**Kick-off: mini LED toy quadcopter**

Our customer imports toys for a large retail chain, which reopens the price every year. They want a palm-sized, ready-to-fly quadcopter with lights for beginners indoors. We expect 200,000 a year. It is a cheap product: cost decides wherever safety and flight allow a choice.

**Targets**
- Fits a 100 × 90 × 40 mm bay in the retail tray, ready to fly.
- No more than 35 g with its battery.
- Ratings already on the box: 3.7 V, 9.7 W in hover, rotors up to 34,000 rpm, 0.12 h of flight per charge.
- Full-throttle lift at least 1.3 times the weight, for climbs and flips.
- Holds its height without help from the pilot.
- Obeys the customer's 2.4 GHz hand controller at 30 m.
- Lights show the outline of the craft, and one light marks the front.

**Use and abuse**
- Dry rooms with dust and hair. It will hit walls and furniture, so the rotors need guards at their sides.
- Survives repeated 1.5 m falls onto a hard floor, and a 25 N press of a hand on its top.
- A child changes the battery without tools and can't lose a cover. Propellers are replaced by hand.
- Switched off with a charged battery fitted, it still starts after six months.
- Must pass EN 71 and EN 62115.

**Must mate with**
- The customer's charging lead: keyed two-pole connector, round 1.0 mm pins at 2.0 mm pitch. Charging happens outside the craft.

**Our means**
We have a toolroom, moulding machines for thermoplastics and rubber, pad printing, ultrasonic welding, an electronics line and hand assembly. Suppliers cover stampings, turned parts, die castings, springs, wire forms, die-cut sheet, extrusions, motors, cells and fasteners.

# The design

## What the flight ratings ask

The box promises 0.12 h at 9.7 W, or 1.16 Wh. Using 90% of the cell's energy, that needs 1.16 / 0.9 / 3.7 V = 0.35 Ah. A 7 × 17 × 35 mm pouch cell gives this and weighs 8.8 g with its protection circuit.

At the 35 g limit, 1.3 times the weight means 46 gf of lift, or 11.4 gf per rotor. Besides flight, the loads are a 25 N press on the top, about 6 N per leg, and falls in any attitude.

## Fitting four rotors round one cell

The cell is the bulkiest thing in the body, and the rotors cut into the body from both sides.

| Choice | Option | Result |
|---|---|---|
| Rotor pattern | Square, 52 mm | 89.6 mm long over the guards; 0.4 mm left in the tray |
| | **53 × 42.4 mm** | 90 × 80 mm overall; body 17.3 mm wide inside at the cell's front end |
| Drive | Brushless | Six switches and three leads per motor |
| | **Coreless brushed, direct** | One switch and two leads per motor, no gears |
| Guards | Clipped-on rings | Four more pieces, with joints where crashes hit |
| | **One moulding with the canopy** | Larger mould, no joints |
| Battery access | Hatch in the keel | Opening the size of the cell's 17 × 35 mm face |
| | **Hinged tail** | Cell passes end-on, 17 × 7 mm; the door stays attached |

The cell lies low on the centre line. The board lies flat above it, under the canopy. A horizontal seam at z = 18.6 mm, level with the underside of the guards, lets the main mould halves form most of the frame.

## Lift, torque and current

Each propeller is 30.2 mm across with four blades. Clockwise propellers sit on one diagonal and anticlockwise ones on the other, so their torques cancel. Tip clearance to the guard is about 1.2 mm.

| Per rotor | Needs (estimate) | Motor gives |
|---|---|---|
| Hover, 27,000 rpm | 0.41 mN·m | 0.45 mN·m rated |
| Climb, 34,000 rpm | 0.63 mN·m | 0.8 mN·m at that speed, with 3.7 V at its terminals |

The motor is a 6 × 15 mm type of 17,000 rpm/V and 1.15 Ω. At 34,000 rpm it generates 2.0 V. Torque of 0.63 mN·m takes 1.1 A, which adds 1.3 V. The total of 3.3 V leaves 0.4 V for losses in cell and leads. A climb takes 1.4 times the rated torque, so it may last only seconds.

A blade weighs about 0.035 g with its centre 9 mm out. At 34,000 rpm it pulls about 4 N on roughly 4 mm² of root, or 1 MPa, which is little for PP.

If all four motors stall on a full cell, the current is 4.2 V / (0.07 + 1.15/4) Ω, just under 12 A. The cell gives 12 A, the connector carries 15 A in bursts, and the protection circuit opens between 13 and 17 A. So nothing trips, and each motor turns about 10 W into heat, twice its rating. The firmware, which isn't part of this design, must stop all motors within 0.3 s of a jam.

## Holding motors and propellers without fasteners

Each 6.0 mm can is pressed between six crush ribs that stand 5.7 to 5.85 mm apart, down to a ledge. The propeller's bore is 0.83 mm where it guides the 0.8 mm shaft and 0.75 mm over the last 1.6 mm. The short grip is meant to make the propeller come off before the motor does, at an estimated 29 N. The motor's hold, once the ribs have crept, is still to be worked out.

## Frame: guards, legs and light channels

Three struts, 2.9 mm wide, carry each motor pod: one from the body and two from the ring. They are hollow underneath, which keeps their walls thin and gives the inner strut a channel for the motor leads. The rings are 4.4 mm high. A groove 0.7 mm wide under each holds a string of seven LEDs, which shines through the pale plastic.

The power button is a tongue cut free in the canopy. Its neck is thinned to 0.75 mm so that it bends. It moves 0.2 mm to reach the switch and 0.15 mm to work it.

## A battery bay that opens without tools

The cell slides on ramped runners, with 0.2 mm of play at each side and 0.35 mm above. A tray over it keeps it off the leads, board and screws. Foam pads at its ends, 2 mm thick, are squeezed to 1.4 mm.

The door turns on a 1 mm steel pin and folds back 183° against the keel. Its springy tab hooks 1.1 mm over a bar in the frame, and a fingernail releases it. The connector hangs on flying leads, so it is parted in the fingers and the board takes no plugging force.

## Pieces and processes at 200,000 a year

| Piece | Material | Process | What it asks of the shape |
|---|---|---|---|
| Frame | PP | Injection moulding, one slide | Hull walls of 1 mm, draft from the seam |
| Belly, door | PP | Injection moulding, slides | Vents square to the parting |
| Battery tray | PP | Injection moulding, no slides | Open underneath |
| Propellers, two hands | PP | Injection moulding | Blades at least 0.74 mm thick at mid-chord |
| Feet | TPE | Injection moulding | Bead strips out of the cavity |
| Nose lens | PC | Injection moulding | Polished faces |
| Battery pads, barometer gasket and pad | Foam | Die cutting | Flat outlines |
| Aerial | Copper | Wire bending | One bend |
| Flight board | FR4, 0.8 mm | Etched and reflowed | Cross shape between the rotor cut-outs |

Bought: motors, cell, connector pair, LED strings, tactile switch, hinge pin and six 1.2 × 5 mm tapping screws.

## Height, radio and a real "off"

A barometer under open-cell foam senses height. The aerial is a quarter-wave wire, 30.6 mm long.

The button toggles a latch that cuts the regulator without the controller's help. Pull-down resistors then hold the motors off. The remaining drain of 20 µA would take 0.35 Ah / 20 µA = 17,500 h to empty the cell.

## Leads, assembly and repair

Motor leads turn under the can, rise in a groove in the pod, run along the inner strut and enter the body through a notch. Ribs pinch them in the strut. They are soldered to pads on the board's underside, which faces the iron while the shell is open.

1. Snap the feet into the frame, thread the leads, press in the motors and lay the LED strings.
2. Screw in the finished board and solder the leads.
3. Fit lens and tray to the belly, then close it with four screws.
4. Press on the propellers.
5. Slide in the padded cell, stow the connector, offer up the door and press in its pin.

Users change propellers and batteries. A new motor means opening the belly and soldering.

## Check against the brief

One safety need is missed. The blades' leading edges stand about 1 mm above the rings at their tips, and nothing in the model guards them from above. Before release, the rotors need guards there that keep out a child's fingers, yet open by hand for a change of propeller. Still to be worked out are the gaps between the bars, a catch that holds in falls, and the lift that the bars cost: the estimated 49 gf is only 3 gf above what a 35 g craft needs.

| Target | Verdict |
|---|---|
| 100 × 90 × 40 mm | Met: 90 × 80 × 35 mm |
| 35 g | To be weighed. The design mass is 29 g, of which cell and motors take 16.6 g |
| 3.7 V, 9.7 W in hover | To be tested. Estimate: 2.4 A for motors and lights and 0.045 A for electronics, 9.0 W |
| 34,000 rpm | To be tested; the voltage sum allows it |
| 0.12 h | To be tested; no reserve at the full 9.7 W |
| Lift 1.3 × weight | To be tested. Estimate: 49 gf, 1.4 times the 35 g limit |
| Height hold, 30 m range, visible lights | To be tested |
| 25 N press | Not shown. The struts carry it to the feet; the stress in the inner strut at the body must be worked out, then tested |
| 1.5 m falls | To be tested |
| Guards at the sides | Met against a flat wall: the rings reach 17.9 mm from the axis, the blades 15.1 mm. Missed against an edge of furniture just above the rings, which can strike the blades; the guards still needed there must keep it off too |
| Dust and hair | To be tested. Dust can enter by the vents, and hair the 0.4 mm gap under each hub; if it jams a rotor, that gap needs a shield |
| Battery and propellers by hand | To be tested: the latch's force, and whether fingers can pull a propeller off at 29 N. The door is pinned on, so it can't be mislaid |
| Six months off | To be tested. The drain alone would take about 24 months; self-discharge adds to it |
| Charging connector | To be tested. Pin size and pitch agree; the housing's shape is an estimate, to be tried on the customer's lead |
| EN 71, EN 62115 | Missed while the rotors are open from above; to be tested once they are guarded there |
| Cheap | Not costed |

Weak spots still open:
- The lead channel leaves the inner strut's cheeks about 0.7 mm thick at the body, where a landing pulls on them. If the stress proves too high, the strut must be widened.
- Long climbs overload the motors. The firmware must cut them short, after a time to be worked out from the motor's heating.

design.py (build123d, millimetres) builds the pieces and their assembly, and ends with product, the parts list, where each made piece names the folder of its shop programs. Its other words: bodies: what moves as one, the first standing still; joins: how the copies of a body hold; joints: a tree, each at 0 in the pose drawn; after: joints that move first; holds_by: the pair that keeps a setting, or hand, or load; lifted: off the floor for this move; stops: copies that meet at the end of a range; followers: pushed along until they touch; cables: drawn only; order: each copy with the way it comes from, and how far; show: about six seconds of the product at work; comes_out: pulls right out; slack: loose by nature, but captive; limbs: a latch, tab or flap that bends as part of its piece; yearly: how many are made in a year; spec: the ratings, loads, sizes and flows of such a product; drives: what moves each axis; balances: it walks, flies, swims or balances. Part 1 of 2:

FILE: design.py
"""Palm-sized LED toy quadcopter with four ten-sided guard rings. The nose points to -y."""
from functools import cache
from math import cos, hypot, radians, sin, tan

from build123d import *


# Rotor pattern and levels
ROTOR_X, ROTOR_Y = 26.5, 21.2
TOP, SEAM, KEEL = 35, 18.6, 6.8
WALL, DRAFT, SHUT_OFF = 1.0, 1, 3
GAP = 0.1  # between mouldings

# Faceted body: half sizes
DECK_X, DECK_Y, KEEL_Y = 5.7, 21.5, 21.3
SIDE_X, SHOULDER_Z, BILGE_Z, SHOULDER_R = 17.7, 24.8, 17, 1.5
NOSE_X, NOSE_Y, BROW_Z, CHIN_Z = 8.25, 28.1, 26.2, 15.7
CHEEK_X, CHEEK_Y = 10.65, 25.6
SCALLOP_R = 16.85

# Recess in the canopy, louvres and button
RECESS_Z, RECESS_FLANK, RECESS_RIDGE_R = 33.2, 1.2, 4
RECESS_X, RECESS_Y, RECESS_CORNER_Y, RECESS_LEAN = 11.6, 12.4, 9.6, 33
LOUVRES = ((12.8, 0.55), (15.3, 1.35))  # x of each step, drop below the flank
LOUVRE_R, LOUVRE_SLIT = 19.5, 0.5
TONGUE_X, TONGUE_FRONT, TONGUE_REAR, NECK_X, NECK_END, TONGUE_SLOT = 2.3, -2.6, 3.1, 0.85, 5.2, 0.6
SYMBOL_R, SYMBOL_Y, SYMBOL_LINE, SYMBOL_DEPTH = 1.6, 0.6, 0.35, 0.15
BUTTON_Y, BUTTON_PIN_D, BUTTON_GAP, NECK_T = -1.6, 1.5, 0.2, 0.75

# Guard ring of the +x +y rotor; angles about its axis
RING_R, RING_TOP, RING_FIRST, RING_STEP, RING_CORNERS = 17.8, 23, -96, 36, 7
RING_SIDE_END, RING_NOSE_END = (16.2, 6.1), (8.9, 27)
RING_FOOT, RING_CROWN, RING_EDGE_R, RING_BLEND_R = 1.05, (0.97, -0.6), 0.25, 0.7
GROOVE_W, GROOVE_DEPTH, GROOVE_LEAD_IN = 0.7, 1.2, 0.15
STRING_W, STRING_H = 0.65, 0.8  # the soft LED string, which lies free in the groove but for its traps
STRING_TRAP, LEAD_TRAP, TRAP_L, TRAP_LIP, LEAD_TRAPS = 0.55, 0.95, 1, 0.07, (11.4, 15)  # gaps between the ribs that pinch string and motor leads
LINK_X, LINK_W, LINK_TOP = 24.2, 3.8, 21.6

# Struts and pods
INNER_STRUT, STRUT_SPREAD = 211, 114
STRUT_W, STRUT_ROOT, STRUT_KNEE, STRUT_END = 2.9, (4.2, 16.3), (9.4, 20.6), (17.2, 21.3)
STRUT_HEEL_Z, STRUT_ELBOW_X, STRUT_BEVEL = 10.6, 10.4, 0.55
CHANNEL_W, CHANNEL_END, CHANNEL_ROOF = 1.35, 15.7, 0.8
POD_R, POD_TOP, POD_END_R, POD_RIM_R = 4.15, 17.6, 3.05, 0.3
POD_TAPER_Z, POD_END_Z = 3.9, 1.2
POD_SLOT_W, POD_SLOT_TOP, POD_SLOT_X, POD_SLOTS = 1.2, 12.3, 2.7, (60, 180, 300)
SEAT_D, MOUTH_D, WELL_D = 6.2, 6.55, 4.2
GRIP_D, GRIP_W, GRIP_TOP, GRIP_LAND, GRIPS = 5.85, 0.45, 16.2, 2.8, range(30, 360, 60)  # crush ribs that hold the motor, up into the pod's unslotted collar
LEAD_NOTCH_W, LEAD_GROOVE_X, LEAD_SILL_Z, GATE_X, GATE_Y = 1.2, 3.6, 11.3, (9.6, 11.1), (11.8, 12.9)
FOOT_D, FOOT_STEM_D, FOOT_BEAD_D, FOOT_H = 5.3, 3, 3.7, 3  # stem and bead

# Motor 0615 and propeller
MOTOR_D, MOTOR_L, MOTOR_TOP, SHAFT_D, SHAFT_OUT = 6, 15, 20.3, 0.8, 5
HUB_D, HUB_Z, HUB_SHOULDER, HUB_H, HUB_TIP_D, HUB_EDGE_R = 6.6, 20.7, 5.7, 7.4, 1.9, 0.6
HUB_SKIRT, HUB_BOSS_D, HUB_BORE_D, HUB_GRIP, HUB_GUIDE_D = 0.8, 2.3, 0.75, 1.6, 0.83  # the grip is short, so that a propeller comes off before its motor does
PROP_R, BLADES, BLADE_ANGLE = 15.1, 4, 9
NOSE_R, TAIL_R = 0.25, 0.12  # the blade's edges
AEROFOIL = ((0.15, 0.72), (0.33, 1), (0.6, 1), (0.88, 0.95))  # share of the chord from the trailing edge, share of the greatest thickness
# Blade stations: distance out, width in plan, heights of the leading and the trailing edge, camber, greatest thickness.
# Between its fine edges the blade keeps the least wall that PP fills
BLADE = ((1.5, 2.6, 5.2, 0.5, 0.2, 0.85), (3, 3.7, 5.3, 0.5, 0.3, 0.8), (5.2, 4.6, 5.2, 0.8, 0.3, 0.76),
         (8, 4.9, 4.6, 1.3, 0.3, 0.74), (11.5, 4.4, 3.7, 1.8, 0.2, 0.74), (15.4, 3.4, 3, 2, 0.1, 0.74))

# Belly and door
SPLIT_Y, SPLIT_LEAN = 9.45, 3
VENT_W = 1.05
KEEL_VENTS = ((0, -20.2, -16.8), (0, -13.4, -6.2), (0, -2.8, 4.4), (3.5, -20.2, -11.1), (3.5, -7.5, 1.6))  # x, from y, to y
FLANK_VENTS, FLANK_VENT_L, FLANK_VENT_PITCH = ((6.9, -16), (9.1, -14.1)), 3.3, 8.8
DOOR_VENTS = ((0, 12.1, 17.1), (3.5, 15, 20))
HINGE_Y, HINGE_Z, HINGE_R, KNUCKLE_X, HINGE_PLAY, LUG_POCKET = 8.8, 6.45, 1.5, 2.8, 0.15, 1.2
PIN_D, PIN_L, PIN_SEAT_D, PIN_BORE_D = 1, 10, 0.99, 1.2
KNURL_D, KNURL_L, KNURL_TEETH = 1.16, 1.8, 10
DOOR_OPEN = 183  # its keel then lies on the belly's
LENS_D, LENS_Z, LENS_DOME = 3.9, 22.7, 0.7
LENS_FLANGE_D, LENS_FLANGE, LENS_BACK_X, LENS_BACK_T = 5.4, 0.8, 1.4, 0.9  # the flange, and the canopy's two ribs behind it
TAB_X, TAB_ROOT, TAB_TOP, TAB_T, TAB_SLIT = 5.6, (24.6, 12.4), 24, 1.5, 0.6  # door latch
CATCH_Y, CATCH_Z, BARB, BARB_X, BARB_H, BARB_PLAY, NAIL_ROOM = 26.45, 21.7, 1.1, 3.5, 0.9, 0.15, 2

# Screws 1.2 x 5 for plastics
SCREW_D, SCREW_L, HEAD_D, HEAD_H = 1.2, 5, 2.3, 1
PILOT_D, CLEAR_D, BOSS_D, SCREW_WELL_D, SCREW_SEAT = 0.92, 1.45, 2.8, 2.6, 1.2
NOSE_SCREW = (7.2, -25.9)
EAR_SCREW = (10.75, 10.35)  # rear screws
RIB = 0.75
PROP_X, PROP_T, PROP_GAP = (11.7, 13.1), 0.9, 0.15  # props under the board

# Cell 701735 and its bay
CELL_W, CELL_L, CELL_H, CELL_Y, CELL_Z, CELL_PLAY = 17, 35, 7, -1.4, 10.5, 0.2
CIRCUIT_X, CIRCUIT_L, CIRCUIT_Z = 7.8, 1.6, (0.2, 6.5)
PAD, PAD_R, PAD_SQUEEZE = (15, 4, 2), 0.5, 0.6  # a foam pad at each end of the cell
RUNNER_XS, RUNNER_END, RAMP, CRADLE_YS, KEEPER_X, KEEPER_Y = (1.75, 5.2), 6.8, 30, (-8.9, -0.2), 8.3, 14
TRAY_LOW, TRAY_NOTCH, TRAY_WALL_YS, TRAY_FLARE = 13, 1, (-14.5, 11.7), 1.5
TRAY_ROOF_YS, TRAY_END_X, TRAY_SLOT_X, TRAY_SLOT = (-19.5, 17.4), 8.4, 2.4, (24, 3)

# Flight board and what stands on it
BOARD_Z, BOARD_T = 24.8, 0.8
BOARD_EDGE = ((13, 7), (11.4, 8.6), (8.1, 8.6), (8.1, 13.6), (6.9, 14.8), (6.9, 23.1), (4.9, 25.1))
BOARD_SCREWS = ((0, -16.5), (0, 15.5))
# Solder pads on the underside, in the open middle of the shell, for the +x +y corner; holes for the supply lead beside the rear screw
MOTOR_PADS, LIGHT_PADS = {"plus": (2.6, 4.6), "minus": (5, 4.6)}, {"plus": (9.4, 5.4), "minus": (9.4, 3.5)}
SUPPLY_HOLES = {"plus": (-4.4, 17.4), "minus": (-4.4, 15.2)}
SWITCH, SWITCH_H, SWITCH_TRAVEL = (4.2, 3.2, 1.8), 2.5, 0.15
BAROMETER, FOAM, FOAM_R, GASKET_T, GASKET_WINDOW = (6.8, -0.4), (6.2, 6.7, 1.5), 1, 1.5, (3.4, 3.9)  # 0.7 clear round the sensor, 0.5 above it
AERIAL_AT, AERIAL_D, AERIAL_RISE, AERIAL_RUN, AERIAL_BEND, AERIAL_TURN = (4, 16.2), 0.5, 4.25, 27, 1.5, 1.5

# Leads, and the battery's connector, which is tucked across the tail on them
LEAD_D, LIGHT_LEAD_D, CELL_LEAD_D, CELL_LEAD_Z = 0.5, 0.3, 1.1, 15.3  # the supply leads are 22 AWG with thin insulation
SOCKET, SOCKET_PITCH, SOCKET_PIN_D, PLUG_OUT = (5.9, 4.5, 5.2), 2, 1, 4  # round 1.0 pins at 2.0 pitch; the housing is estimated
SOCKET_AT = ((SOCKET[2] + PLUG_OUT) / 2, 22, 21.5)
POLES = {"plus": 1, "minus": -1}

QUADRANTS = ((1, -1), (1, 1), (-1, 1), (-1, -1))
CLOCKWISE = (True, False, True, False)
ROTORS = [(sx * ROTOR_X, sy * ROTOR_Y) for sx, sy in QUADRANTS]
BELLY_SCREWS = [(s * x, y) for x, y in (NOSE_SCREW, EAR_SCREW) for s in (1, -1)]
STRUTS = (INNER_STRUT, INNER_STRUT + STRUT_SPREAD, INNER_STRUT - STRUT_SPREAD)
FLANK = (TOP - SHOULDER_Z) / (SIDE_X - DECK_X)
LEAN = tan(radians(DRAFT))
MOTOR_Z = MOTOR_TOP - MOTOR_L
BOARD_TOP = BOARD_Z + BOARD_T
CELL_FRONT, CELL_REAR = CELL_Y - CELL_L / 2, CELL_Y + CELL_L / 2 + CIRCUIT_L
BAY_X, BAY_FRONT, BAY_REAR = CELL_W / 2 + CELL_PLAY, CELL_FRONT - PAD[2] + PAD_SQUEEZE, CELL_REAR + PAD[2] - PAD_SQUEEZE
CRADLE_X, ROOF_Z, RAMP_RISE = BAY_X + RIB + GAP, SEAM - RIB, tan(radians(RAMP))
UP = (Align.CENTER, Align.CENTER, Align.MIN)


# ---------------------------------------------------------------- drawing aids

def polar(r, angle, about=(0, 0)):
    return about[0] + r * cos(radians(angle)), about[1] + r * sin(radians(angle))


def flank_z(x):
    """Height of the canopy's sloping flank."""
    return TOP - FLANK * (x - DECK_X)


def block(x0, x1, y0, y1, z0, z1):
    with BuildPart() as p:
        with Locations((min(x0, x1), min(y0, y1), z0)):
            Box(abs(x1 - x0), abs(y1 - y0), z1 - z0, align=Align.MIN)
    return p.part


def prism(plane, outline, half):
    """An outline on a plane, drawn out to both sides."""
    with BuildPart() as p:
        with BuildSketch(plane):
            Polygon(*outline, align=None)
        extrude(amount=half, both=True)
    return p.part


def turned(outline, at=(0, 0)):
    """An outline of (radius, z), revolved about an upright axis."""
    with BuildPart() as p:
        with BuildSketch(Plane.XZ):
            Polygon(*outline, align=None)
        revolve(axis=Axis.Z)
    return p.part.moved(Location(at))


def post(at, d, z0, z1, draft=DRAFT / 2):
    """A round post or core pin that is d across at z0 and widens toward z1."""
    return turned([(0, z0), (d / 2, z0), (d / 2 + abs(z1 - z0) * tan(radians(draft)), z1), (0, z1)], at)


def rib(x0, x1, y0, y1, z0, z1, draft=DRAFT / 2):
    """A block that has its size at z0 and widens toward z1."""
    grow = 2 * abs(z1 - z0) * tan(radians(draft))
    with BuildPart() as p:
        for z, more in ((z0, 0), (z1, grow)):
            with BuildSketch(Plane.XY.offset(z)):
                with Locations(((x0 + x1) / 2, (y0 + y1) / 2)):
                    Rectangle(abs(x1 - x0) + more, abs(y1 - y0) + more)
        loft(ruled=True)
    return p.part


def both_sides(shape):
    return [shape, shape.mirror(Plane.YZ)]


def all_corners(shape):
    return [*both_sides(shape), *both_sides(shape.mirror(Plane.XZ))]


def faceted(facets, inside, inset):
    """The solid bounded by one quadrant's facets (three corners each) and their mirror images."""
    with BuildPart() as p:
        Box(SIDE_X + 5, NOSE_Y + 5, TOP + 5, align=Align.MIN)
        for a, b, c in ([Vector(v) for v in facet] for facet in facets):
            normal = (b - a).cross(c - a).normalized()
            normal *= 1 if normal.dot(a - Vector(inside)) > 0 else -1
            split(bisect_by=Plane(a - normal * inset, z_dir=normal), keep=Keep.BOTTOM)
        mirror(about=Plane.XZ)
        mirror(about=Plane.YZ)
    return p.part


def beside(path, offset):
    """The line that runs parallel to a polyline, offset to its right."""
    ways = [(Vector(b) - Vector(a)).normalized() for a, b in zip(path, path[1:])]
    rights = [Vector(w.Y, -w.X) for w in (ways[0], *ways, ways[-1])]
    return [tuple(Vector(p) + (m + n) * (offset / (1 + m.dot(n))))[:2] for p, m, n in zip(path, rights, rights[1:])]


def band(path, *levels):
    """A wall along a polyline, through levels of (z, right offset, left offset)."""
    with BuildPart() as p:
        for z, right, left in levels:
            with BuildSketch(Plane.XY.offset(z)):
                Polygon(*beside(path, right), *beside(path, left)[::-1], align=None)
        loft(ruled=True)
    return p.part


# ---------------------------------------------------------------- the body's skin

def scallops(radius, lean=LEAN):
    """The round cut-outs about the four rotors, drafted both ways from the seam."""
    outline = [(0, 0), (radius + lean * SEAM, 0), (radius, SEAM), (radius + lean * SEAM, 2 * SEAM), (0, 2 * SEAM)]
    return all_corners(turned(outline, (ROTOR_X, ROTOR_Y)))


@cache
def hull(inset=0):
    """The faceted body, or the same shape so far inside its skin."""
    facets = []
    for deck, deck_y, side, brow in ((TOP, DECK_Y, SHOULDER_Z, BROW_Z), (KEEL, KEEL_Y, BILGE_Z, CHIN_Z)):
        tip, lean = (DECK_X, deck_y, deck), LEAN * abs(brow - SEAM)
        nose, cheek = (NOSE_X - lean / 2, NOSE_Y - lean, brow), (CHEEK_X - lean / 2, CHEEK_Y - lean, brow)
        facets += [(tip, (0, deck_y, deck), (DECK_X, 0, deck)),  # deck or keel
                   (tip, (DECK_X, 0, deck), (SIDE_X, 0, side)),  # flank
                   (tip, (0, deck_y, deck), nose),  # brow or chin
                   (tip, nose, cheek),  # corner facet
                   ((0, NOSE_Y, SEAM), (NOSE_X, NOSE_Y, SEAM), nose),  # nose face
                   ((NOSE_X, NOSE_Y, SEAM), (CHEEK_X, CHEEK_Y, SEAM), nose),  # cheek
                   ((SIDE_X, 0, SEAM), (SIDE_X, DECK_Y, SEAM), (SIDE_X - lean, 0, brow))]  # side
    with BuildPart() as p:
        add(faceted(facets, (0, 0, SEAM), inset))
        if not inset:
            fillet([e for e in p.edges().filter_by(Axis.Y) if abs(e.center().Z - SHOULDER_Z) < 1], SHOULDER_R)
        add(scallops(SCALLOP_R + inset), mode=Mode.SUBTRACT)
    return p.part


def recess(grow=0):
    """The sunk panel on top; grown by the wall, the bulge that it makes inside."""
    lean, drop = tan(radians(RECESS_LEAN)), TOP - RECESS_Z
    rear, side = (DECK_X, RECESS_Y, TOP), (RECESS_X, RECESS_CORNER_Y, flank_z(RECESS_X))
    foot = (DECK_X - lean * drop / 3, RECESS_Y - lean * drop, RECESS_Z)
    walls = [(rear, (0, RECESS_Y, TOP), foot), (rear, side, foot), (side, (RECESS_X, 0, side[2]), (RECESS_X - lean, 0, side[2] - 1))]
    floor_z, sunk = RECESS_Z - grow, RECESS_FLANK + grow * hypot(1, FLANK)
    ridge_x = DECK_X + (TOP - sunk - floor_z) / FLANK
    half = [(ridge_x, floor_z), (SIDE_X, flank_z(SIDE_X) - sunk), (SIDE_X, 0)]
    with BuildPart() as p:
        add(faceted(walls, (0, 0, TOP), -grow))
        with BuildSketch(Plane.XZ) as floor:
            Polygon(*half, *[(-x, z) for x, z in half[::-1]], align=None)
            fillet(floor.vertices().group_by(Axis.Y)[-1], RECESS_RIDGE_R - grow)
        extrude(amount=NOSE_Y, both=True, mode=Mode.SUBTRACT)
    return p.part


def louvres(grow=0):
    """The two steps sunk into each flank; grown by the wall, their underside."""
    steps, out = [], SIDE_X + 1
    for (x, drop), (end, _) in zip(LOUVRES, (*LOUVRES[1:], (out + grow, 0))):
        sunk = drop + grow * hypot(1, FLANK)
        steps += [(x - grow, flank_z(x - grow) - sunk), (end - grow, flank_z(end - grow) - sunk)]
    with BuildPart() as p:
        add(prism(Plane.XZ, [*steps, (out, TOP), (steps[0][0], TOP)], RECESS_CORNER_Y + grow))
        if not grow:
            add(scallops(LOUVRE_R, -LEAN), mode=Mode.SUBTRACT)
    return both_sides(p.part)


@cache
def room():
    """The space inside the closed body."""
    with BuildPart() as p:
        add(hull(WALL))
        add([recess(WALL), *louvres(WALL)], mode=Mode.SUBTRACT)
    return p.part


def indoors(*features):
    """Ribs and bosses, trimmed to end inside the body's wall."""
    with BuildPart() as p:
        for feature in features:
            add(feature)
        add(hull(WALL / 2), mode=Mode.INTERSECT)
    return p.part


# ---------------------------------------------------------------- frame

RING_PATH = [RING_SIDE_END, *[polar(RING_R, RING_FIRST + k * RING_STEP, (ROTOR_X, ROTOR_Y)) for k in range(RING_CORNERS)], RING_NOSE_END]


def along(a, b, distance):
    return tuple(Vector(a) + (Vector(b) - Vector(a)).normalized() * distance)[:2]


LIGHT_START, LIGHT_Z = along(RING_PATH[1], RING_PATH[0], 3), SEAM + GROOVE_DEPTH - STRING_H / 2


def at_rotor(shape, angle=0):
    """A shape that is drawn about the z axis, set at the +x +y rotor."""
    return shape.moved(Location((ROTOR_X, ROTOR_Y, 0), angle))


def strut_bar(outline, width, draft):
    """A side outline given its width, which narrows upward from the strut's heel."""
    narrow = (RING_TOP - STRUT_HEEL_Z) * tan(radians(draft))
    with BuildPart() as p:
        add(prism(Plane.XZ, outline, width))
        add(prism(Plane.YZ, [(-width / 2, STRUT_HEEL_Z), (width / 2, STRUT_HEEL_Z), (width / 2 - narrow, RING_TOP), (narrow - width / 2, RING_TOP)], ROTOR_X), mode=Mode.INTERSECT)
    return p.part


def strut(end):
    """A cranked strut with bevelled top edges."""
    heel_x, root_z = STRUT_ROOT
    sunk = (heel_x - 1, root_z - (STRUT_KNEE[1] - root_z) / (STRUT_KNEE[0] - heel_x))
    with BuildPart() as p:
        add(strut_bar([(heel_x - 1, STRUT_HEEL_Z), (heel_x, STRUT_HEEL_Z), (STRUT_ELBOW_X, SEAM), (end, SEAM), (end, STRUT_END[1]), STRUT_KNEE, sunk], STRUT_W, DRAFT))
        chamfer([e for f in p.faces() if f.normal_at().Z > 0.5 for e in f.edges() if abs(e.center().Y) > 1], STRUT_BEVEL)
    return p.part


def channel(end):
    """The hollow under a strut; that of the inner strut carries the motor's leads."""
    (heel_x, root_z), (knee_x, knee_z) = STRUT_ROOT, STRUT_KNEE
    roof = knee_z - CHANNEL_ROOF
    return strut_bar([(heel_x, STRUT_HEEL_Z), (end + LEAN * (roof - STRUT_HEEL_Z), STRUT_HEEL_Z), (end, roof), (knee_x + CHANNEL_ROOF / 2, roof), (heel_x + 0.1, root_z - 1.3 * CHANNEL_ROOF)], CHANNEL_W, DRAFT / 2)


def trap(gap, width, top):
    """Two ribs in a channel that runs along x: they lead a wire in, pinch it, and keep it behind a lip that strips off the core."""
    r, wall = gap / 2, width / 2 + GAP
    half = prism(Plane.YZ, [(wall, SEAM), (r - TRAP_LIP, SEAM + 0.3), (r, SEAM + 0.45), (r, top + GAP), (wall + GAP, top + GAP), (wall + GAP, SEAM)], TRAP_L / 2)
    return [half, half.mirror(Plane.XZ)]


def traps():
    """In the inner strut for the motor's leads, and in the ring's groove midway between the LEDs."""
    in_strut = [at_rotor(half.moved(Location((x, 0))), INNER_STRUT) for x in LEAD_TRAPS for half in trap(LEAD_TRAP, CHANNEL_W, STRUT_KNEE[1] - CHANNEL_ROOF)]
    side = Location((RING_R * cos(radians(RING_STEP / 2)), 0), 90)
    in_ring = [at_rotor(half.moved(side), RING_FIRST + (k + 0.5) * RING_STEP) for k in range(RING_CORNERS - 1) for half in trap(STRING_TRAP, GROOVE_W, SEAM + GROOVE_DEPTH)]
    return [*in_strut, *in_ring]


def pod_slot():
    """A cooling slot, open toward the pod's end so that the lower mould half forms it."""
    r = POD_SLOT_W / 2
    with BuildPart() as p:
        with BuildSketch(Plane.YZ.offset(POD_SLOT_X)):
            with BuildLine():
                Polyline((-r, POD_SLOT_TOP - r), (-r - 0.12, 0), (r + 0.12, 0), (r, POD_SLOT_TOP - r))
                ThreePointArc((r, POD_SLOT_TOP - r), (0, POD_SLOT_TOP), (-r, POD_SLOT_TOP - r))
            make_face()
        extrude(amount=POD_R - POD_SLOT_X + 0.3)
        split(bisect_by=Plane((POD_SLOT_X, 0, MOTOR_Z), z_dir=(cos(radians(SHUT_OFF)), 0, -sin(radians(SHUT_OFF)))))
    return p.part


def lead_notch():
    """The groove beside the motor in which its leads rise, and their way out into the inner strut."""
    heel_x = STRUT_ROOT[0]
    outline = [(0, FOOT_H), (WELL_D / 2 - 0.2, FOOT_H), (LEAD_GROOVE_X - 0.05, MOTOR_Z - 0.9), (LEAD_GROOVE_X + 0.02, LEAD_SILL_Z), (heel_x + 0.1, LEAD_SILL_Z), (heel_x + 0.5, SEAM), (0, SEAM)]
    r, grow = LEAD_NOTCH_W / 2 - 0.02, SEAM * LEAN * 0.6
    with BuildPart() as p:
        add(prism(Plane.XZ, outline, LEAD_NOTCH_W))
        add(prism(Plane.YZ, [(-r, 0), (r, 0), (r + grow, SEAM), (-r - grow, SEAM)], POD_R + 1), mode=Mode.INTERSECT)
    return p.part


def pod_bore():
    """Motor pocket with its ledge and six crush ribs, the well for the leads, and the hole for the foot."""
    floor, hole, grip, mouth = POD_END_Z + WALL, FOOT_STEM_D / 2, GRIP_D / 2, MOUTH_D / 2
    with BuildPart() as crush_rib:
        add(prism(Plane.XZ, [(grip - 0.08, MOTOR_Z), (mouth, MOTOR_Z), (mouth, GRIP_TOP + 1.2), (grip, GRIP_TOP), (grip, GRIP_TOP - GRIP_LAND)], GRIP_W))
        add(rib(0, POD_R, -GRIP_W / 2, GRIP_W / 2, GRIP_TOP + 1.2, MOTOR_Z, DRAFT * 0.6), mode=Mode.INTERSECT)
    with BuildPart() as p:
        add(turned([(0, POD_END_Z), (hole, POD_END_Z), (hole + 0.02, floor), (WELL_D / 2 - 0.05, floor), (WELL_D / 2, MOTOR_Z), (SEAT_D / 2, MOTOR_Z), (mouth, POD_TOP), (0, POD_TOP)]))
        add([crush_rib.part.rotate(Axis.Z, INNER_STRUT + angle) for angle in GRIPS], mode=Mode.SUBTRACT)
    return p.part


def ring_blend(start, toward, wall, spread):
    """The flare where the ring, on its way from start toward its next corner, leaves a wall (two points). spread: its share on the right and on the left."""
    way, across = (Vector(toward) - Vector(start)).normalized(), (Vector(wall[1]) - Vector(wall[0])).normalized()
    out = across.cross(Vector(0, 0, 1))
    root, slant = Vector(start) + way * ((Vector(wall[0]) - Vector(start)).dot(out) / way.dot(out)), way.dot(out)
    crown = RING_CROWN if start == RING_SIDE_END else (-RING_CROWN[1], -RING_CROWN[0])
    with BuildPart() as p:
        for distance, grow in ((1.1, 0), (0.5, 0.18), (0.1, 0.55), (-0.3, 1.1)):
            more = grow * RING_BLEND_R
            right, left = [share * more - 0.04 for share in spread]
            with BuildSketch(Plane(root + way * distance * RING_BLEND_R, x_dir=across, z_dir=out)) as s:
                corners = [(-RING_FOOT - right, SEAM), (RING_FOOT + left, SEAM), (left - crown[1], RING_TOP + more - 0.04), (-crown[0] - right, RING_TOP + more - 0.04)]
                Polygon(*[(x / slant, z) for x, z in corners], align=None)
                fillet(s.vertices().group_by(Axis.Y)[-1], RING_EDGE_R + more / 2)
        loft()
    return p.part


@cache
def guard():
    """Ring, three struts and pod of the +x +y rotor."""
    taper = LEAN * 0.8
    with BuildPart() as pod:
        add(turned([(0, POD_END_Z), (POD_END_R, POD_END_Z), (POD_R - taper * (STRUT_HEEL_Z - POD_TAPER_Z), POD_TAPER_Z), (POD_R, STRUT_HEEL_Z),
                    (POD_R - taper * (POD_TOP - STRUT_HEEL_Z), POD_TOP), (0, POD_TOP)]))
        fillet(pod.edges().filter_by(GeomType.CIRCLE).sort_by(Axis.Z)[-1], POD_RIM_R)
    with BuildPart() as p:
        add(band(RING_PATH, (SEAM, RING_FOOT, -RING_FOOT), (RING_TOP, *RING_CROWN)))
        fillet([e for e in p.edges().group_by(Axis.Z)[-1] if e.length > 2 * RING_FOOT], RING_EDGE_R)
        add(ring_blend(*RING_PATH[:2], ((SIDE_X, 0), (SIDE_X, DECK_Y)), (1, 0)))
        add(ring_blend(*RING_PATH[:-3:-1], ((CHEEK_X, CHEEK_Y), (NOSE_X, NOSE_Y)), (0.6, 0)))
        add(at_rotor(pod.part))
        for angle in STRUTS:
            inner = angle == INNER_STRUT
            add(at_rotor(strut(STRUT_END[0] + (0.3 if inner else -0.2)), angle))
            add(at_rotor(channel(STRUT_END[0] + 1 if inner else CHANNEL_END), angle), mode=Mode.SUBTRACT)
        add([at_rotor(pod_slot(), INNER_STRUT + angle) for angle in POD_SLOTS], mode=Mode.SUBTRACT)
        add([at_rotor(pod_bore()), at_rotor(lead_notch(), INNER_STRUT)], mode=Mode.SUBTRACT)
    return p.part


def link():
    """The bar between a front and a rear ring."""
    reach = ROTOR_Y - RING_R + 0.1
    with BuildPart() as p:
        add(rib(LINK_X - LINK_W / 2, LINK_X + LINK_W / 2, -reach, reach, LINK_TOP, SEAM, DRAFT))
        fillet(p.edges().group_by(Axis.Z)[-1].filter_by(Axis.Y), WALL * 0.8)
    return p.part


def link_hollow():
    x, y = LINK_W / 2 - WALL, ROTOR_Y - RING_R - RING_FOOT - 0.2
    return rib(LINK_X - x, LINK_X + x, -y, y, LINK_TOP - WALL, SEAM, DRAFT)


def light_groove():
    """The groove under a ring; at the body's side it runs on through the wall."""
    path = [along(RING_PATH[0], RING_PATH[1], -0.4), *RING_PATH[1:-1], along(RING_PATH[-1], RING_PATH[-2], 1.4)]
    r = GROOVE_W / 2
    return band(path, (SEAM, r + GROOVE_LEAD_IN, -r - GROOVE_LEAD_IN), (SEAM + 1.5 * GROOVE_LEAD_IN, r, -r), (SEAM + GROOVE_DEPTH, r - 0.01, 0.01 - r))


def lead_gate():
    """The notch in the wall through which a motor's leads come in, close past the ear screw's boss; it leaves the strut's cheeks whole at their root."""
    x = polar(SCALLOP_R + WALL / 2, INNER_STRUT, (ROTOR_X, ROTOR_Y))[0]
    return rib(GATE_X[0], x, *GATE_Y, STRUT_KNEE[1] - CHANNEL_ROOF, SEAM)


def tongue_slot():
    """The slot that frees the button."""
    x, n, s = TONGUE_X, NECK_X, TONGUE_SLOT
    half = [(n, NECK_END), (n, TONGUE_REAR), (x, TONGUE_REAR), (x, TONGUE_FRONT)]
    rim = [(x + s, TONGUE_FRONT - s), (x + s, TONGUE_REAR + s), (n + s, TONGUE_REAR + s), (n + s, NECK_END)]
    outline = [*half, *[(-x, y) for x, y in half[::-1]], *[(-x, y) for x, y in rim[::-1]], *rim]
    return prism(Plane.XY.offset(RECESS_Z), outline, WALL + 0.2)


def neck_relief():
    """Thins the button's neck from below, so that it bends within what PP springs back from."""
    x = NECK_X + TONGUE_SLOT / 2
    return rib(-x, x, TONGUE_REAR + GAP, NECK_END - GAP, RECESS_Z - NECK_T, RECESS_Z - WALL - 0.3, 15)


def power_symbol():
    with BuildPart() as p:
        with BuildSketch(Plane.XY.offset(RECESS_Z)):
            with Locations((0, SYMBOL_Y)):
                Circle(SYMBOL_R + SYMBOL_LINE / 2)
                Circle(SYMBOL_R - SYMBOL_LINE / 2, mode=Mode.SUBTRACT)
            with Locations((0, SYMBOL_Y - SYMBOL_R)):
                Rectangle(SYMBOL_R, SYMBOL_R, mode=Mode.SUBTRACT)
                Rectangle(SYMBOL_LINE, SYMBOL_R * 0.9)
        extrude(amount=-SYMBOL_DEPTH)
    return p.part


def louvre_slits():
    with BuildPart() as p:
        for x, drop in LOUVRES:
            add(block(x, x + LOUVRE_SLIT, -RECESS_CORNER_Y, RECESS_CORNER_Y, flank_z(x) - drop - 2 * WALL, flank_z(x) - drop + 0.1))
        add(scallops(LOUVRE_R + 0.1, -LEAN), mode=Mode.SUBTRACT)
    return both_sides(p.part)


def nose_notch():
    """The opening in the canopy that the belly's nose plate fills."""
    between = NOSE_SCREW[0] - BOSS_D / 2
    return [rib(-x, x, -NOSE_Y - 1, deep - NOSE_Y, BROW_Z, SEAM) for x, deep in ((NOSE_X - GAP, WALL + 0.03), (between, 1.5 * WALL))]


def lens_backs():
    """Two ribs that hang behind the lens's flange, with a lead-in; the LED shines between them."""
    y, foot = WALL + LENS_FLANGE + 0.05 - NOSE_Y, LENS_Z - LENS_FLANGE_D / 2
    lean = LEAN * (TOP - foot) / 2
    with BuildPart() as p:
        add(prism(Plane.YZ, [(y + 0.4, foot), (y + LENS_BACK_T, foot), (y + LENS_BACK_T + lean, TOP), (y - lean, TOP), (y, foot + 0.7)], NOSE_X))
        add(rib(LENS_BACK_X, NOSE_SCREW[0], -NOSE_Y, 0, foot, TOP), mode=Mode.INTERSECT)
    return both_sides(p.part)


def latch_pocket():
    """The notch in the tail for the door's tab, and the window above the catch, through which a fingernail reaches behind the tab's lip."""
    with BuildPart() as p:
        add(block(-TAB_X, TAB_X, CATCH_Y, NOSE_Y + 1, SEAM, TAB_TOP + NAIL_ROOM))
        add(block(-TAB_X, TAB_X, CATCH_Y - WALL - 0.2, NOSE_Y, CATCH_Z, TAB_TOP + NAIL_ROOM))
    return p.part


@cache
def make_frame():
    """Canopy, guard rings, struts and motor pods in one moulding."""
    (nx, ny), (ex, ey) = NOSE_SCREW, EAR_SCREW
    with BuildPart() as p:
        add(hull())
        split(bisect_by=Plane.XY.offset(SEAM))
        add(all_corners(guard()))
        add(both_sides(link()))
        fillet([e for e in p.edges() if abs(abs(e.center().X) - LINK_X) < LINK_W * 0.55 and 2 < abs(e.center().Y) < ROTOR_Y - RING_R and SEAM + GAP < e.center().Z < LINK_TOP + GAP], RING_BLEND_R)
        add(room(), mode=Mode.SUBTRACT)
        # Screw bosses with their webs, board posts, keepers of the battery tray, ribs behind the lens, button pin and door catch
        add(indoors(*[post(at, BOSS_D, SEAM, TOP) for at in BELLY_SCREWS],
                    *both_sides(rib(nx, CHEEK_X, ny - 1.6, ny + 1.2, SEAM, TOP)),
                    *both_sides(rib(nx - BOSS_D / 2 + 0.1, nx, ny - 1.6, ny, SEAM, TOP)),
                    *both_sides(rib(ex + 0.3, SIDE_X, ey - 0.7, ey + 1.3, SEAM, TOP)),
                    *[post(at, BOSS_D, BOARD_TOP, TOP) for at in BOARD_SCREWS],
                    *all_corners(rib(KEEPER_X, RECESS_X, KEEPER_Y, KEEPER_Y + RIB, SEAM, TOP)),
                    *lens_backs(),
                    post((0, BUTTON_Y), BUTTON_PIN_D, BOARD_TOP + SWITCH_H + BUTTON_GAP, RECESS_Z - WALL / 2, DRAFT),
                    rib(-TAB_X - WALL, TAB_X + WALL, CATCH_Y - WALL + GAP, NOSE_Y, SEAM, TOP)))
        add([recess(), *louvres()], mode=Mode.SUBTRACT)
        add([*louvre_slits(), tongue_slot(), neck_relief(), power_symbol(), *nose_notch(), latch_pocket(), *both_sides(link_hollow())], mode=Mode.SUBTRACT)
        add([*all_corners(light_groove()), *all_corners(at_rotor(channel(STRUT_END[0] + 1), INNER_STRUT))], mode=Mode.SUBTRACT)
        add(all_corners(lead_gate()), mode=Mode.SUBTRACT)
        add([copy for half in traps() for copy in all_corners(half)])
        for at in (*BELLY_SCREWS, *BOARD_SCREWS):
            add(pilot(at, BOARD_TOP if at in BOARD_SCREWS else SEAM), mode=Mode.SUBTRACT)
    return p.part


def pilot(at, z):
    """A cored hole for a screw that forms its own thread, with a lead-in."""
    r, depth = PILOT_D / 2, SCREW_L + 0.4
    return turned([(0, z), (r + 0.2, z), (r + 0.02, z + 0.3), (r - 0.03, z + depth), (0, z + depth)], at)


# ---------------------------------------------------------------- belly and door

def split_plane(gap=0):
    """Where the belly ends and the door begins; it faces the tail."""
    return Plane((0, SPLIT_Y + gap, SEAM), z_dir=(0, cos(radians(SPLIT_LEAN)), -sin(radians(SPLIT_LEAN))))


@cache
def tub():
    """The body's shell below the seam."""
    with BuildPart() as p:
        add(hull())
        add(hull(WALL), mode=Mode.SUBTRACT)
        split(bisect_by=Plane.XY.offset(SEAM), keep=Keep.BOTTOM)
    return p.part


def vents(rows):
    """Slots of (x, from y, to y) on both sides, square to the mould's parting."""
    with BuildPart() as p:
        with BuildSketch(Plane.XY.offset(KEEL - 1)):
            for x, y0, y1 in rows:
                with Locations(*{(x, (y0 + y1) / 2), (-x, (y0 + y1) / 2)}):
                    RectangleRounded(VENT_W, y1 - y0, VENT_W / 3)
        extrude(amount=CELL_Z + 2 - KEEL)
    return p.part


def rod(d, x0, x1):
    """A round bar on the hinge's axis."""
    with BuildPart() as p:
        with BuildSketch(Plane.YZ.offset(x0)):
            with Locations((HINGE_Y, HINGE_Z)):
                Circle(d / 2)
        extrude(amount=x1 - x0)
    return p.part


def pin_seat(out=DECK_X + 1):
    """The hinge pin's hole in the +x lug, with its lead-in."""
    r, mouth = PIN_SEAT_D / 2, KNURL_D / 2 + GAP
    hole = turned([(0, KNUCKLE_X + HINGE_PLAY), (r, KNUCKLE_X + HINGE_PLAY), (r, DECK_X - 0.45), (mouth, DECK_X - 0.15), (mouth, out), (0, out)])
    return hole.moved(Location((0, HINGE_Y, HINGE_Z), (0, 90, 0)))


def lens_hole(y0, y1):
    with BuildPart() as p:
        with BuildSketch(Plane.XZ.offset(-y1)):
            with Locations((0, LENS_Z)):
                Circle(LENS_D / 2)
        extrude(amount=y1 - y0)
    return p.part


def runners(outline, xs):
    """Ribs under the battery, from their side outline."""
    ribs = []
    for x in xs:
        with BuildPart() as p:
            add(prism(Plane.YZ.offset(x), outline, RIB))
            add(rib(x - RIB / 2, x + RIB / 2, -NOSE_Y, NOSE_Y, CELL_Z + CELL_H, KEEL - 1), mode=Mode.INTERSECT)
        ribs += both_sides(p.part)
    return indoors(*ribs)


def end_wall(y0, y1, top):
    """A flat wall across the bay, on which one of the cell's foam pads bears."""
    return indoors(rib(-SIDE_X, SIDE_X, y0, y1, top, KEEL))


def screw_well(at):
    seat = SEAM - SCREW_SEAT
    return turned([(0, KEEL), (SCREW_WELL_D / 2 + LEAN * (seat - KEEL) / 2, KEEL), (SCREW_WELL_D / 2, seat), (CLEAR_D / 2 + 0.02, seat), (CLEAR_D / 2, SEAM), (0, SEAM)], at)


def head_reliefs():
    """Room in the rear bulkheads for the heads of the ear screws."""
    return both_sides(post(EAR_SCREW, HEAD_D + GAP, SEAM - SCREW_SEAT, KEEL))


BELLY_VENTS = (*KEEL_VENTS, *[(x, y + k * FLANK_VENT_PITCH, y + k * FLANK_VENT_PITCH + FLANK_VENT_L) for x, y in FLANK_VENTS for k in range(3)])
FRONT_WALL_TOP, REAR_WALL_TOP = CELL_Z + CELL_H - 1, CELL_Z + CIRCUIT_Z[0] + PAD[1]


@cache
def make_belly():
    """Front of the lower shell, with the nose plate, the battery's cradle and the hinge lugs."""
    ex, ey = EAR_SCREW
    lug_x, plate_x = KNUCKLE_X + HINGE_PLAY, NOSE_X - 1.5 * GAP
    with BuildPart() as plate:
        add(prism(Plane.YZ, [(-NOSE_Y - 1, SEAM), (WALL - NOSE_Y, SEAM), (WALL - NOSE_Y - 0.07, BROW_Z - GAP), (-NOSE_Y - 1, BROW_Z - GAP)], NOSE_X))
        add(prism(Plane.XZ, [(-plate_x, SEAM), (plate_x, SEAM), (plate_x - 0.1, BROW_Z), (0.1 - plate_x, BROW_Z)], NOSE_Y + 1), mode=Mode.INTERSECT)
        add(hull(), mode=Mode.INTERSECT)
    with BuildPart() as lug:
        with BuildSketch(Plane.YZ.offset(lug_x)):
            with Locations((HINGE_Y, HINGE_Z)):
                Circle(HINGE_R)
                Rectangle(HINGE_R, HINGE_R, align=(Align.MAX, Align.MIN))
        extrude(amount=DECK_X - lug_x)
    with BuildPart() as p:
        add(tub())
        add(plate.part)
        # Four runners that ramp up to the cell and brace its front wall, screw towers, cradles and steps for the tray, props that back the board under the button, and rear bulkheads
        floor, brace = KEEL + WALL, BAY_FRONT - RIB / 2
        add(runners([(-DECK_Y - 3, KEEL), (RUNNER_END, KEEL), (RUNNER_END, floor + 0.3), (RUNNER_END - (CELL_Z - floor - 0.3) / RAMP_RISE, CELL_Z),
                     (brace, CELL_Z), (brace, FRONT_WALL_TOP - 1), (-DECK_Y - 3, CELL_Z)], RUNNER_XS))
        add(indoors(*[post(at, SCREW_WELL_D + 2 * RIB, SEAM, KEEL) for at in BELLY_SCREWS[:2]],
                    *both_sides(rib(NOSE_SCREW[0], CHEEK_X, -NOSE_Y, NOSE_SCREW[1] + 1.6, SEAM, KEEL)),
                    *[r for y in CRADLE_YS for r in both_sides(rib(CRADLE_X, SIDE_X, y - RIB / 2, y + RIB / 2, SEAM, KEEL))],
                    *both_sides(rib(BAY_X + GAP, CRADLE_X + 1, CRADLE_YS[0] - RIB / 2, CRADLE_YS[0] + RIB / 2, TRAY_LOW + TRAY_NOTCH, KEEL)),
                    *both_sides(rib(BAY_X + GAP, CRADLE_X + 1, SPLIT_Y - 1.2, SPLIT_Y + 1, TRAY_LOW, KEEL)),
                    *both_sides(rib(*PROP_X, CRADLE_YS[-1] - PROP_T / 2, CRADLE_YS[-1] + PROP_T / 2, BOARD_Z - PROP_GAP, KEEL)),
                    *both_sides(rib(CRADLE_X, SIDE_X, SPLIT_Y - 1.2, SPLIT_Y + 1, SEAM, KEEL))))
        split(bisect_by=split_plane(), keep=Keep.BOTTOM)
        # Lugs that centre the belly in the canopy; ears for the rear screws
        inner, y = SIDE_X - WALL - GAP, CRADLE_YS[-1]
        add(both_sides(prism(Plane.XZ.offset(-y), [(inner - 1.6, SEAM), (inner, SEAM), (inner - 0.03, SEAM + 0.8), (inner - 0.5, SEAM + 1.4), (inner - 1.5, SEAM + 1.4)], RIB / 2)))
        add(head_reliefs(), mode=Mode.SUBTRACT)
        with BuildSketch(Plane.XY.offset(SEAM)):
            with Locations((ex, ey), (-ex, ey)):
                Circle(HEAD_D / 2 + 0.05)
                Rectangle(HEAD_D + GAP, ey - SPLIT_Y + 0.5, align=(Align.CENTER, Align.MAX))
        extrude(amount=-SCREW_SEAT)
        add(both_sides(block(CRADLE_X, ex, SPLIT_Y - 0.5, ey + HEAD_D / 2 + 0.05, SEAM - SCREW_SEAT, SEAM)))
        add(block(-lug_x, lug_x, HINGE_Y - HINGE_R - HINGE_PLAY, SPLIT_Y, KEEL - 1, KEEL + WALL + 1), mode=Mode.SUBTRACT)
        add(both_sides(lug.part))
        add([*both_sides(lug_pocket()), *both_sides(pin_window())], mode=Mode.SUBTRACT)
        add([*both_sides(pin_seat()), lens_hole(-NOSE_Y - 1, 1.5 * WALL - NOSE_Y), vents(BELLY_VENTS), *[screw_well(at) for at in BELLY_SCREWS[:2]]], mode=Mode.SUBTRACT)
        with Locations(*[(x, y, SEAM) for x, y in BELLY_SCREWS[2:]]):
            Hole(CLEAR_D / 2, SCREW_SEAT)
        add(end_wall(BAY_FRONT - RIB, BAY_FRONT, FRONT_WALL_TOP))
    return p.part


def lug_pocket():
    """The square window under each end of the hinge pin."""
    x, r = (KNUCKLE_X + HINGE_PLAY + DECK_X) / 2, LUG_POCKET / 2
    return block(x - r, x + r, HINGE_Y - r, HINGE_Y + r, HINGE_Z - HINGE_R - 1, HINGE_Z)


def pin_window():
    """The notch in the flank beside each end of the hinge."""
    x = DECK_X + 2 * HINGE_PLAY
    return block(x, x + VENT_W, HINGE_Y - VENT_W, SPLIT_Y, KEEL, CELL_Z)


TRAY_PATH = [*[(BAY_X + RIB / 2, y) for y in TRAY_WALL_YS], polar(2 * TRAY_FLARE, 90 - RAMP, (BAY_X + RIB / 2, TRAY_WALL_YS[1]))]
ROOF_LINE = [(TRAY_ROOF_YS[0], ROOF_Z), (TRAY_ROOF_YS[1] - TRAY_FLARE, ROOF_Z), (TRAY_ROOF_YS[1], ROOF_Z + TRAY_FLARE * RAMP_RISE)]


def tray_notches():
    """They sit over the front cradle's steps and fix the tray lengthwise."""
    y, r = CRADLE_YS[0], RIB / 2 + GAP
    return both_sides(rib(BAY_X - GAP, CRADLE_X + GAP, y - r, y + r, TRAY_LOW + TRAY_NOTCH, TRAY_LOW - 1, 15))


def tray_span():
    """The stretch that the tray's side walls take; their ends lean for the core."""
    return rib(-SIDE_X, SIDE_X, TRAY_WALL_YS[0] + 0.6, TRAY_WALL_YS[1] + TRAY_FLARE - 0.5, TRAY_LOW, SEAM, SHUT_OFF)


@cache
def make_battery_tray():
    """Roof and side walls of the battery's bay, flared at the mouth; they keep the cell off the board, the leads and the screws."""
    (front, rear), (start, knee) = TRAY_ROOF_YS, TRAY_WALL_YS
    r, lean = RIB / 2, LEAN * (SEAM - TRAY_LOW) / 2
    plan = [(TRAY_END_X, front), (BAY_X + RIB - GAP, start), (BAY_X + RIB - GAP, knee), along(*TRAY_PATH[1:], TRAY_FLARE * 0.9), (BAY_X + RIB, KEEPER_Y + RIB), (TRAY_END_X, rear)]
    with BuildPart() as walls:
        add(band(TRAY_PATH, (TRAY_LOW, r + lean, lean - r), (SEAM, r, -r)))
        add(tray_span(), mode=Mode.INTERSECT)
    with BuildPart() as p:
        add(prism(Plane.YZ, [*ROOF_LINE, *beside(ROOF_LINE, -RIB)[::-1]], SIDE_X))
        add(prism(Plane.XY.offset(SEAM), [*plan, *[(-x, y) for x, y in plan[::-1]]], 2), mode=Mode.INTERSECT)
        add(both_sides(walls.part))
        with BuildSketch(Plane.XY.offset(SEAM)):
            with Locations((TRAY_SLOT_X, CELL_Y), (-TRAY_SLOT_X, CELL_Y)):
                SlotOverall(*TRAY_SLOT, rotation=90)
        extrude(amount=-RIB, mode=Mode.SUBTRACT)
        add(tray_notches(), mode=Mode.SUBTRACT)
    return p.part

def make_battery_pad():
    """Self-adhesive foam, stuck on one end of the cell: it takes up the play and cushions a crash."""
    with BuildPart() as p:
        with BuildSketch():
            RectangleRounded(*PAD[:2], PAD_R)
        extrude(amount=PAD[2])
    return p.part


def tab_slits():
    return both_sides(rib(TAB_X, TAB_X + TAB_SLIT, TAB_ROOT[0] - TAB_T, NOSE_Y + GAP, TAB_ROOT[1], SEAM, SHUT_OFF))


def latch_tab():
    """The springy tab: thick at its root, with a barb, and above that a lip for a fingernail."""
    x, lip_y, barb_z = TAB_X - 0.4, NOSE_Y - WALL - 0.05, CATCH_Z + BARB_PLAY
    with BuildPart() as root:
        add(hull(WALL / 2))
        add(hull(TAB_T), mode=Mode.SUBTRACT)
        add(rib(-x, x, KEEL_Y, NOSE_Y, SEAM, KEEL), mode=Mode.INTERSECT)
    with BuildPart() as p:
        add(prism(Plane.YZ, [(NOSE_Y - TAB_T, SEAM), (NOSE_Y, SEAM), (NOSE_Y - LEAN * (TAB_TOP - SEAM), TAB_TOP), (lip_y + 0.03, TAB_TOP), (lip_y, barb_z + BARB_H)], TAB_X))
        add(prism(Plane.XZ, [(-x, SEAM), (x, SEAM), (x - 0.1, TAB_TOP), (0.1 - x, TAB_TOP)], NOSE_Y + 1), mode=Mode.INTERSECT)
        add(prism(Plane.YZ, [(CATCH_Y - BARB, barb_z), (lip_y + 0.3, barb_z), (lip_y + 0.3, barb_z + BARB_H), (CATCH_Y - BARB / 2, barb_z + BARB_H), (CATCH_Y - BARB, barb_z + BARB_H / 2)], BARB_X))
        add(root.part)
    return p.part


@cache
def make_door():
    """Rear of the lower shell, with the middle knuckle and the latch."""
    brace = BAY_REAR + RIB / 2
    with BuildPart() as p:
        add(tub())
        split(bisect_by=split_plane(2 * GAP))
        # Runners that stiffen the knuckle and brace the wall behind the battery
        add(runners([(HINGE_Y + 0.2, KEEL), (BAY_REAR + 3.3, KEEL), (BAY_REAR + 3.1, CELL_Z - 1), (brace, REAR_WALL_TOP - 0.5), (brace, CELL_Z - GAP), (HINGE_Y + 0.8, CELL_Z - GAP)], RUNNER_XS[:1]))
        add(both_sides(block(KNUCKLE_X, DECK_X + HINGE_PLAY, 0, HINGE_Y + HINGE_R + HINGE_PLAY, KEEL - 1, KEEL + 2 * WALL)), mode=Mode.SUBTRACT)
        add(rod(2 * HINGE_R, -KNUCKLE_X, KNUCKLE_X))
        add([rod(PIN_BORE_D, -KNUCKLE_X, KNUCKLE_X), vents(DOOR_VENTS), *tab_slits()], mode=Mode.SUBTRACT)
        add([end_wall(BAY_REAR, BAY_REAR + RIB, REAR_WALL_TOP), latch_tab()])
    return p.part


# ---------------------------------------------------------------- propellers and small mouldings

def camber_line(width, lead, trail, camber):
    """Three points of a blade section's middle line, from the centre of the trailing edge to that of the leading edge."""
    a, b = Vector(-TAIL_R, trail), Vector(NOSE_R - width, lead)
    chord = (b - a).normalized()
    return a, (a + b) / 2 + Vector(chord.Y, -chord.X) * camber, b


def blade_section(width, lead, trail, camber, thick):
    """A cambered aerofoil with a round nose and a fine trailing edge, which touches the y axis."""
    middle = Edge.make_three_point_arc(*camber_line(width, lead, trail, camber))
    stations = [(0, TAIL_R), *[(t, share * thick / 2) for t, share in AEROFOIL], (1, NOSE_R)]
    upper, lower = [[middle @ t + (middle % t).rotate(Axis.Z, turn) * half for t, half in stations] for turn in (-90, 90)]
    with BuildSketch() as s:
        with BuildLine():
            Spline(*upper)
            ThreePointArc(upper[-1], middle @ 1 + middle % 1 * NOSE_R, lower[-1])
            Spline(*lower[::-1])
            ThreePointArc(lower[0], middle @ 0 - middle % 0 * TAIL_R, upper[0])
        make_face()
    return s.face()


def hub():
    """The spinner: a drum, a dome, and a ring round the gate."""
    r, tip = HUB_D / 2, HUB_TIP_D / 2
    with BuildPart() as p:
        with BuildSketch(Plane.XZ) as s:
            with BuildLine():
                Polyline((tip, HUB_H - 0.2), (tip - 0.1, HUB_H), (tip - 0.3, HUB_H), (tip - 0.4, HUB_H - 0.12), (tip - 0.55, HUB_H), (0, HUB_H), (0, 0), (r, 0), (r, HUB_SHOULDER))
                RadiusArc((r, HUB_SHOULDER), (tip, HUB_H - 0.2), -HUB_D * 0.7)
            make_face()
            fillet(s.vertices().sort_by_distance((r, HUB_SHOULDER))[0], HUB_EDGE_R)
        revolve(axis=Axis.Z)
    return p.part


def hub_hollow():
    """The core between skirt and boss, and the bore that guides the 0.8 motor shaft, grips its end and stops on it."""
    skirt, boss, bore, roof, deep = HUB_D / 2 - HUB_SKIRT, HUB_BOSS_D / 2, HUB_BORE_D / 2, HUB_SHOULDER - 0.3, MOTOR_TOP + SHAFT_OUT - HUB_Z
    guide = HUB_GUIDE_D / 2
    return [turned([(boss - 0.1, 0), (skirt, 0), (skirt - 0.1, roof), (boss, roof + 0.6)]),
            turned([(0, 0), (guide + 0.3, 0), (guide, 0.3), (guide, deep - HUB_GRIP - 0.2), (bore, deep - HUB_GRIP), (bore, deep), (0, deep)])]


@cache
def make_propeller_cw():
    """Four blades that lift when they turn clockwise, seen from above."""
    with BuildPart() as blade:
        loft([Plane.YZ.offset(x) * blade_section(*row) for x, *row in BLADE])
        Cylinder(PROP_R, 2 * HUB_H, mode=Mode.INTERSECT)
    with BuildPart() as p:
        add(hub().rotate(Axis.Z, 15))
        with PolarLocations(0, BLADES):
            add(blade.part)
        add(hub_hollow(), mode=Mode.SUBTRACT)
    return p.part


@cache
def make_propeller_ccw():
    """The other hand, for the other diagonal, so that the rotors' torques cancel."""
    with BuildPart() as p:
        add(make_propeller_cw())
        mirror(about=Plane.XZ, mode=Mode.REPLACE)  # two of the four are mirrored, since four of one hand could not fly
    return p.part


def make_foot():
    """Soft foot; its bead snaps through the pod's floor."""
    stem, neck = FOOT_STEM_D / 2, POD_END_Z + WALL
    with BuildPart() as p:
        add(turned([(0, 0), (FOOT_D / 2, 0), (FOOT_D / 2, POD_END_Z), (stem, POD_END_Z), (stem, neck), (FOOT_BEAD_D / 2, neck), (FOOT_BEAD_D / 2, neck + 0.25), (stem - 0.2, FOOT_H), (0, FOOT_H)]))
        fillet(p.edges().filter_by(GeomType.CIRCLE).sort_by(Axis.Z)[0], 0.5)
    return p.part


def make_lens():
    """Domed window for the nose LED; z = 0 is the flange's face, which lies against the nose plate."""
    r, seat = LENS_D / 2 + 0.05, WALL - 0.35
    with BuildPart() as p:
        with BuildSketch(Plane.XZ):
            with BuildLine():
                Polyline((0, seat + LENS_DOME), (0, -LENS_FLANGE), (LENS_FLANGE_D / 2 - 0.05, -LENS_FLANGE), (LENS_FLANGE_D / 2, 0), (r, 0), (r, seat))
                TangentArc((0, seat + LENS_DOME), (r, seat), tangent=(1, 0))
            make_face()
        revolve(axis=Axis.Z)
    return p.part


def board_outline():
    quarter = list(BOARD_EDGE)
    half = [*[(x, -y) for x, y in quarter[::-1]], *quarter]
    return [*half, *[(-x, y) for x, y in half[::-1]]]


def make_flight_board():
    with BuildPart() as p:
        with BuildSketch() as s:
            Polygon(*board_outline(), align=None)
            fillet(s.vertices(), WALL)
            with Locations(*BOARD_SCREWS):
                Circle(CLEAR_D / 2, mode=Mode.SUBTRACT)
            with Locations(AERIAL_AT):
                Circle(AERIAL_D / 2 + 0.1, mode=Mode.SUBTRACT)
        extrude(amount=BOARD_T)
    return p.part


def make_barometer_foam():
    """Plain open-cell pad, with no adhesive, that keeps light and draught off the barometer and lets the air through."""
    with BuildPart() as p:
        with BuildSketch():
            RectangleRounded(*FOAM[:2], FOAM_R)
        extrude(amount=FOAM[2])
    return p.part


def make_barometer_gasket():
    """The frame round the barometer, adhesive on both faces, that carries the pad."""
    with BuildPart() as p:
        with BuildSketch():
            RectangleRounded(*FOAM[:2], FOAM_R)
            RectangleRounded(*GASKET_WINDOW, FOAM_R / 2, mode=Mode.SUBTRACT)
        extrude(amount=GASKET_T)
    return p.part


def make_aerial():
    """A quarter wave of enamelled copper wire at 2.4 GHz; a dab of glue on the rim of the barometer's foam steadies its free end."""
    with BuildPart() as p:
        with BuildLine(Plane.YZ) as way:
            FilletPolyline((0, 0), (0, AERIAL_RISE), (-AERIAL_RUN, AERIAL_RISE), radius=AERIAL_BEND)
        with BuildSketch():
            Circle(AERIAL_D / 2)
        sweep(path=way.line)
    return p.part


# ---------------------------------------------------------------- bought parts

def make_motor_can():
    """Coreless motor 0615: steel can, fixed magnet on its stem with the bushes, and brush cap; z = 0 is the cap."""
    r, bore, cap, magnet = MOTOR_D / 2, SHAFT_D / 2 + 0.02, 2.2, 2.05
    return turned([(0, 0), (r - 0.2, 0), (r, 0.2), (r, MOTOR_L - 0.3), (r - 0.3, MOTOR_L), (bore, MOTOR_L), (bore, cap + 2), (magnet, cap + 2), (magnet, MOTOR_L - 1.5),
                   (1, MOTOR_L - 1.5), (1, MOTOR_L - 0.6), (r - 0.35, MOTOR_L - 0.6), (r - 0.35, cap), (1, cap), (1, 0.9), (0, 0.9)])


def make_motor_rotor():
    """Its shaft, commutator and self-supporting copper cup."""
    r, end, cup = SHAFT_D / 2, MOTOR_L + SHAFT_OUT, MOTOR_D / 2 - 0.5
    return turned([(0, 1), (0.7, 1), (0.7, 2.7), (cup, 2.7), (cup, MOTOR_L - 2), (cup - 0.3, MOTOR_L - 2), (cup - 0.3, 3.7), (r, 3.7), (r, end - 0.1), (r - 0.1, end), (0, end)])


def make_light_string():
    """Seven LEDs in a soft resin strip, as it lies in a ring's groove; z = 0 is its middle."""
    path = [LIGHT_START, *RING_PATH[1:-1], along(RING_PATH[-2], RING_PATH[-1], 3)]
    r, h = STRING_W / 2, STRING_H / 2
    return band(path, (-h, r, -r), (h, r, -r))


def make_battery():
    """Pouch cell, with its protection circuit taped to the rear end."""
    with BuildPart() as p:
        Box(CELL_W, CELL_L, CELL_H, align=UP)
        fillet(p.edges().filter_by(Axis.Y), 1.2)
        chamfer(p.faces().filter_by(Axis.Y).edges(), 0.4)
        add(block(-CIRCUIT_X, CIRCUIT_X, CELL_L / 2 - 0.5, CELL_L / 2 + CIRCUIT_L, *CIRCUIT_Z))
    return p.part


def plug_nose(play):
    """The socket's mouth, or with play the keyed part of the plug."""
    w, d, h = SOCKET
    with BuildPart() as p:
        add(block(0.6 - w / 2 - play, w / 2 - 0.6 + play, 0.6 - d / 2 - play, d / 2 - 1.1 + play, -h, -1.4))
        add(block(-0.5 - play, 0.5 + play, 0, d / 2 - 0.4 + play, -h, -1.4))
    return p.part


def contacts(z0, z1):
    return [post((x, 0), SOCKET_PIN_D, z0, z1, 0) for x in (-SOCKET_PITCH / 2, SOCKET_PITCH / 2)]


def make_battery_socket():
    """On the board's flying lead; z = 0 is where the wires leave it."""
    w, d, h = SOCKET
    with BuildPart() as p:
        add(block(-w / 2, w / 2, -d / 2, d / 2, -h, 0))
        add(plug_nose(0), mode=Mode.SUBTRACT)
        add(contacts(1 - h, -1))
    return p.part


def make_battery_plug():
    """On the cell's lead, with a tapered nose and a ridge for the fingers."""
    w, d, h = SOCKET
    with BuildPart() as p:
        add(plug_nose(0.01))
        chamfer(p.edges().group_by(Axis.Z)[-1], 0.3)
        add(block(-w / 2, w / 2, 0.3 - d / 2, d / 2 - 0.3, -h - PLUG_OUT, -h))
        add(block(-w / 2, w / 2, -d / 2, d / 2, -h - PLUG_OUT, 0.8 - h - PLUG_OUT))
        add(contacts(0.8 - h, -1), mode=Mode.SUBTRACT)
    return p.part
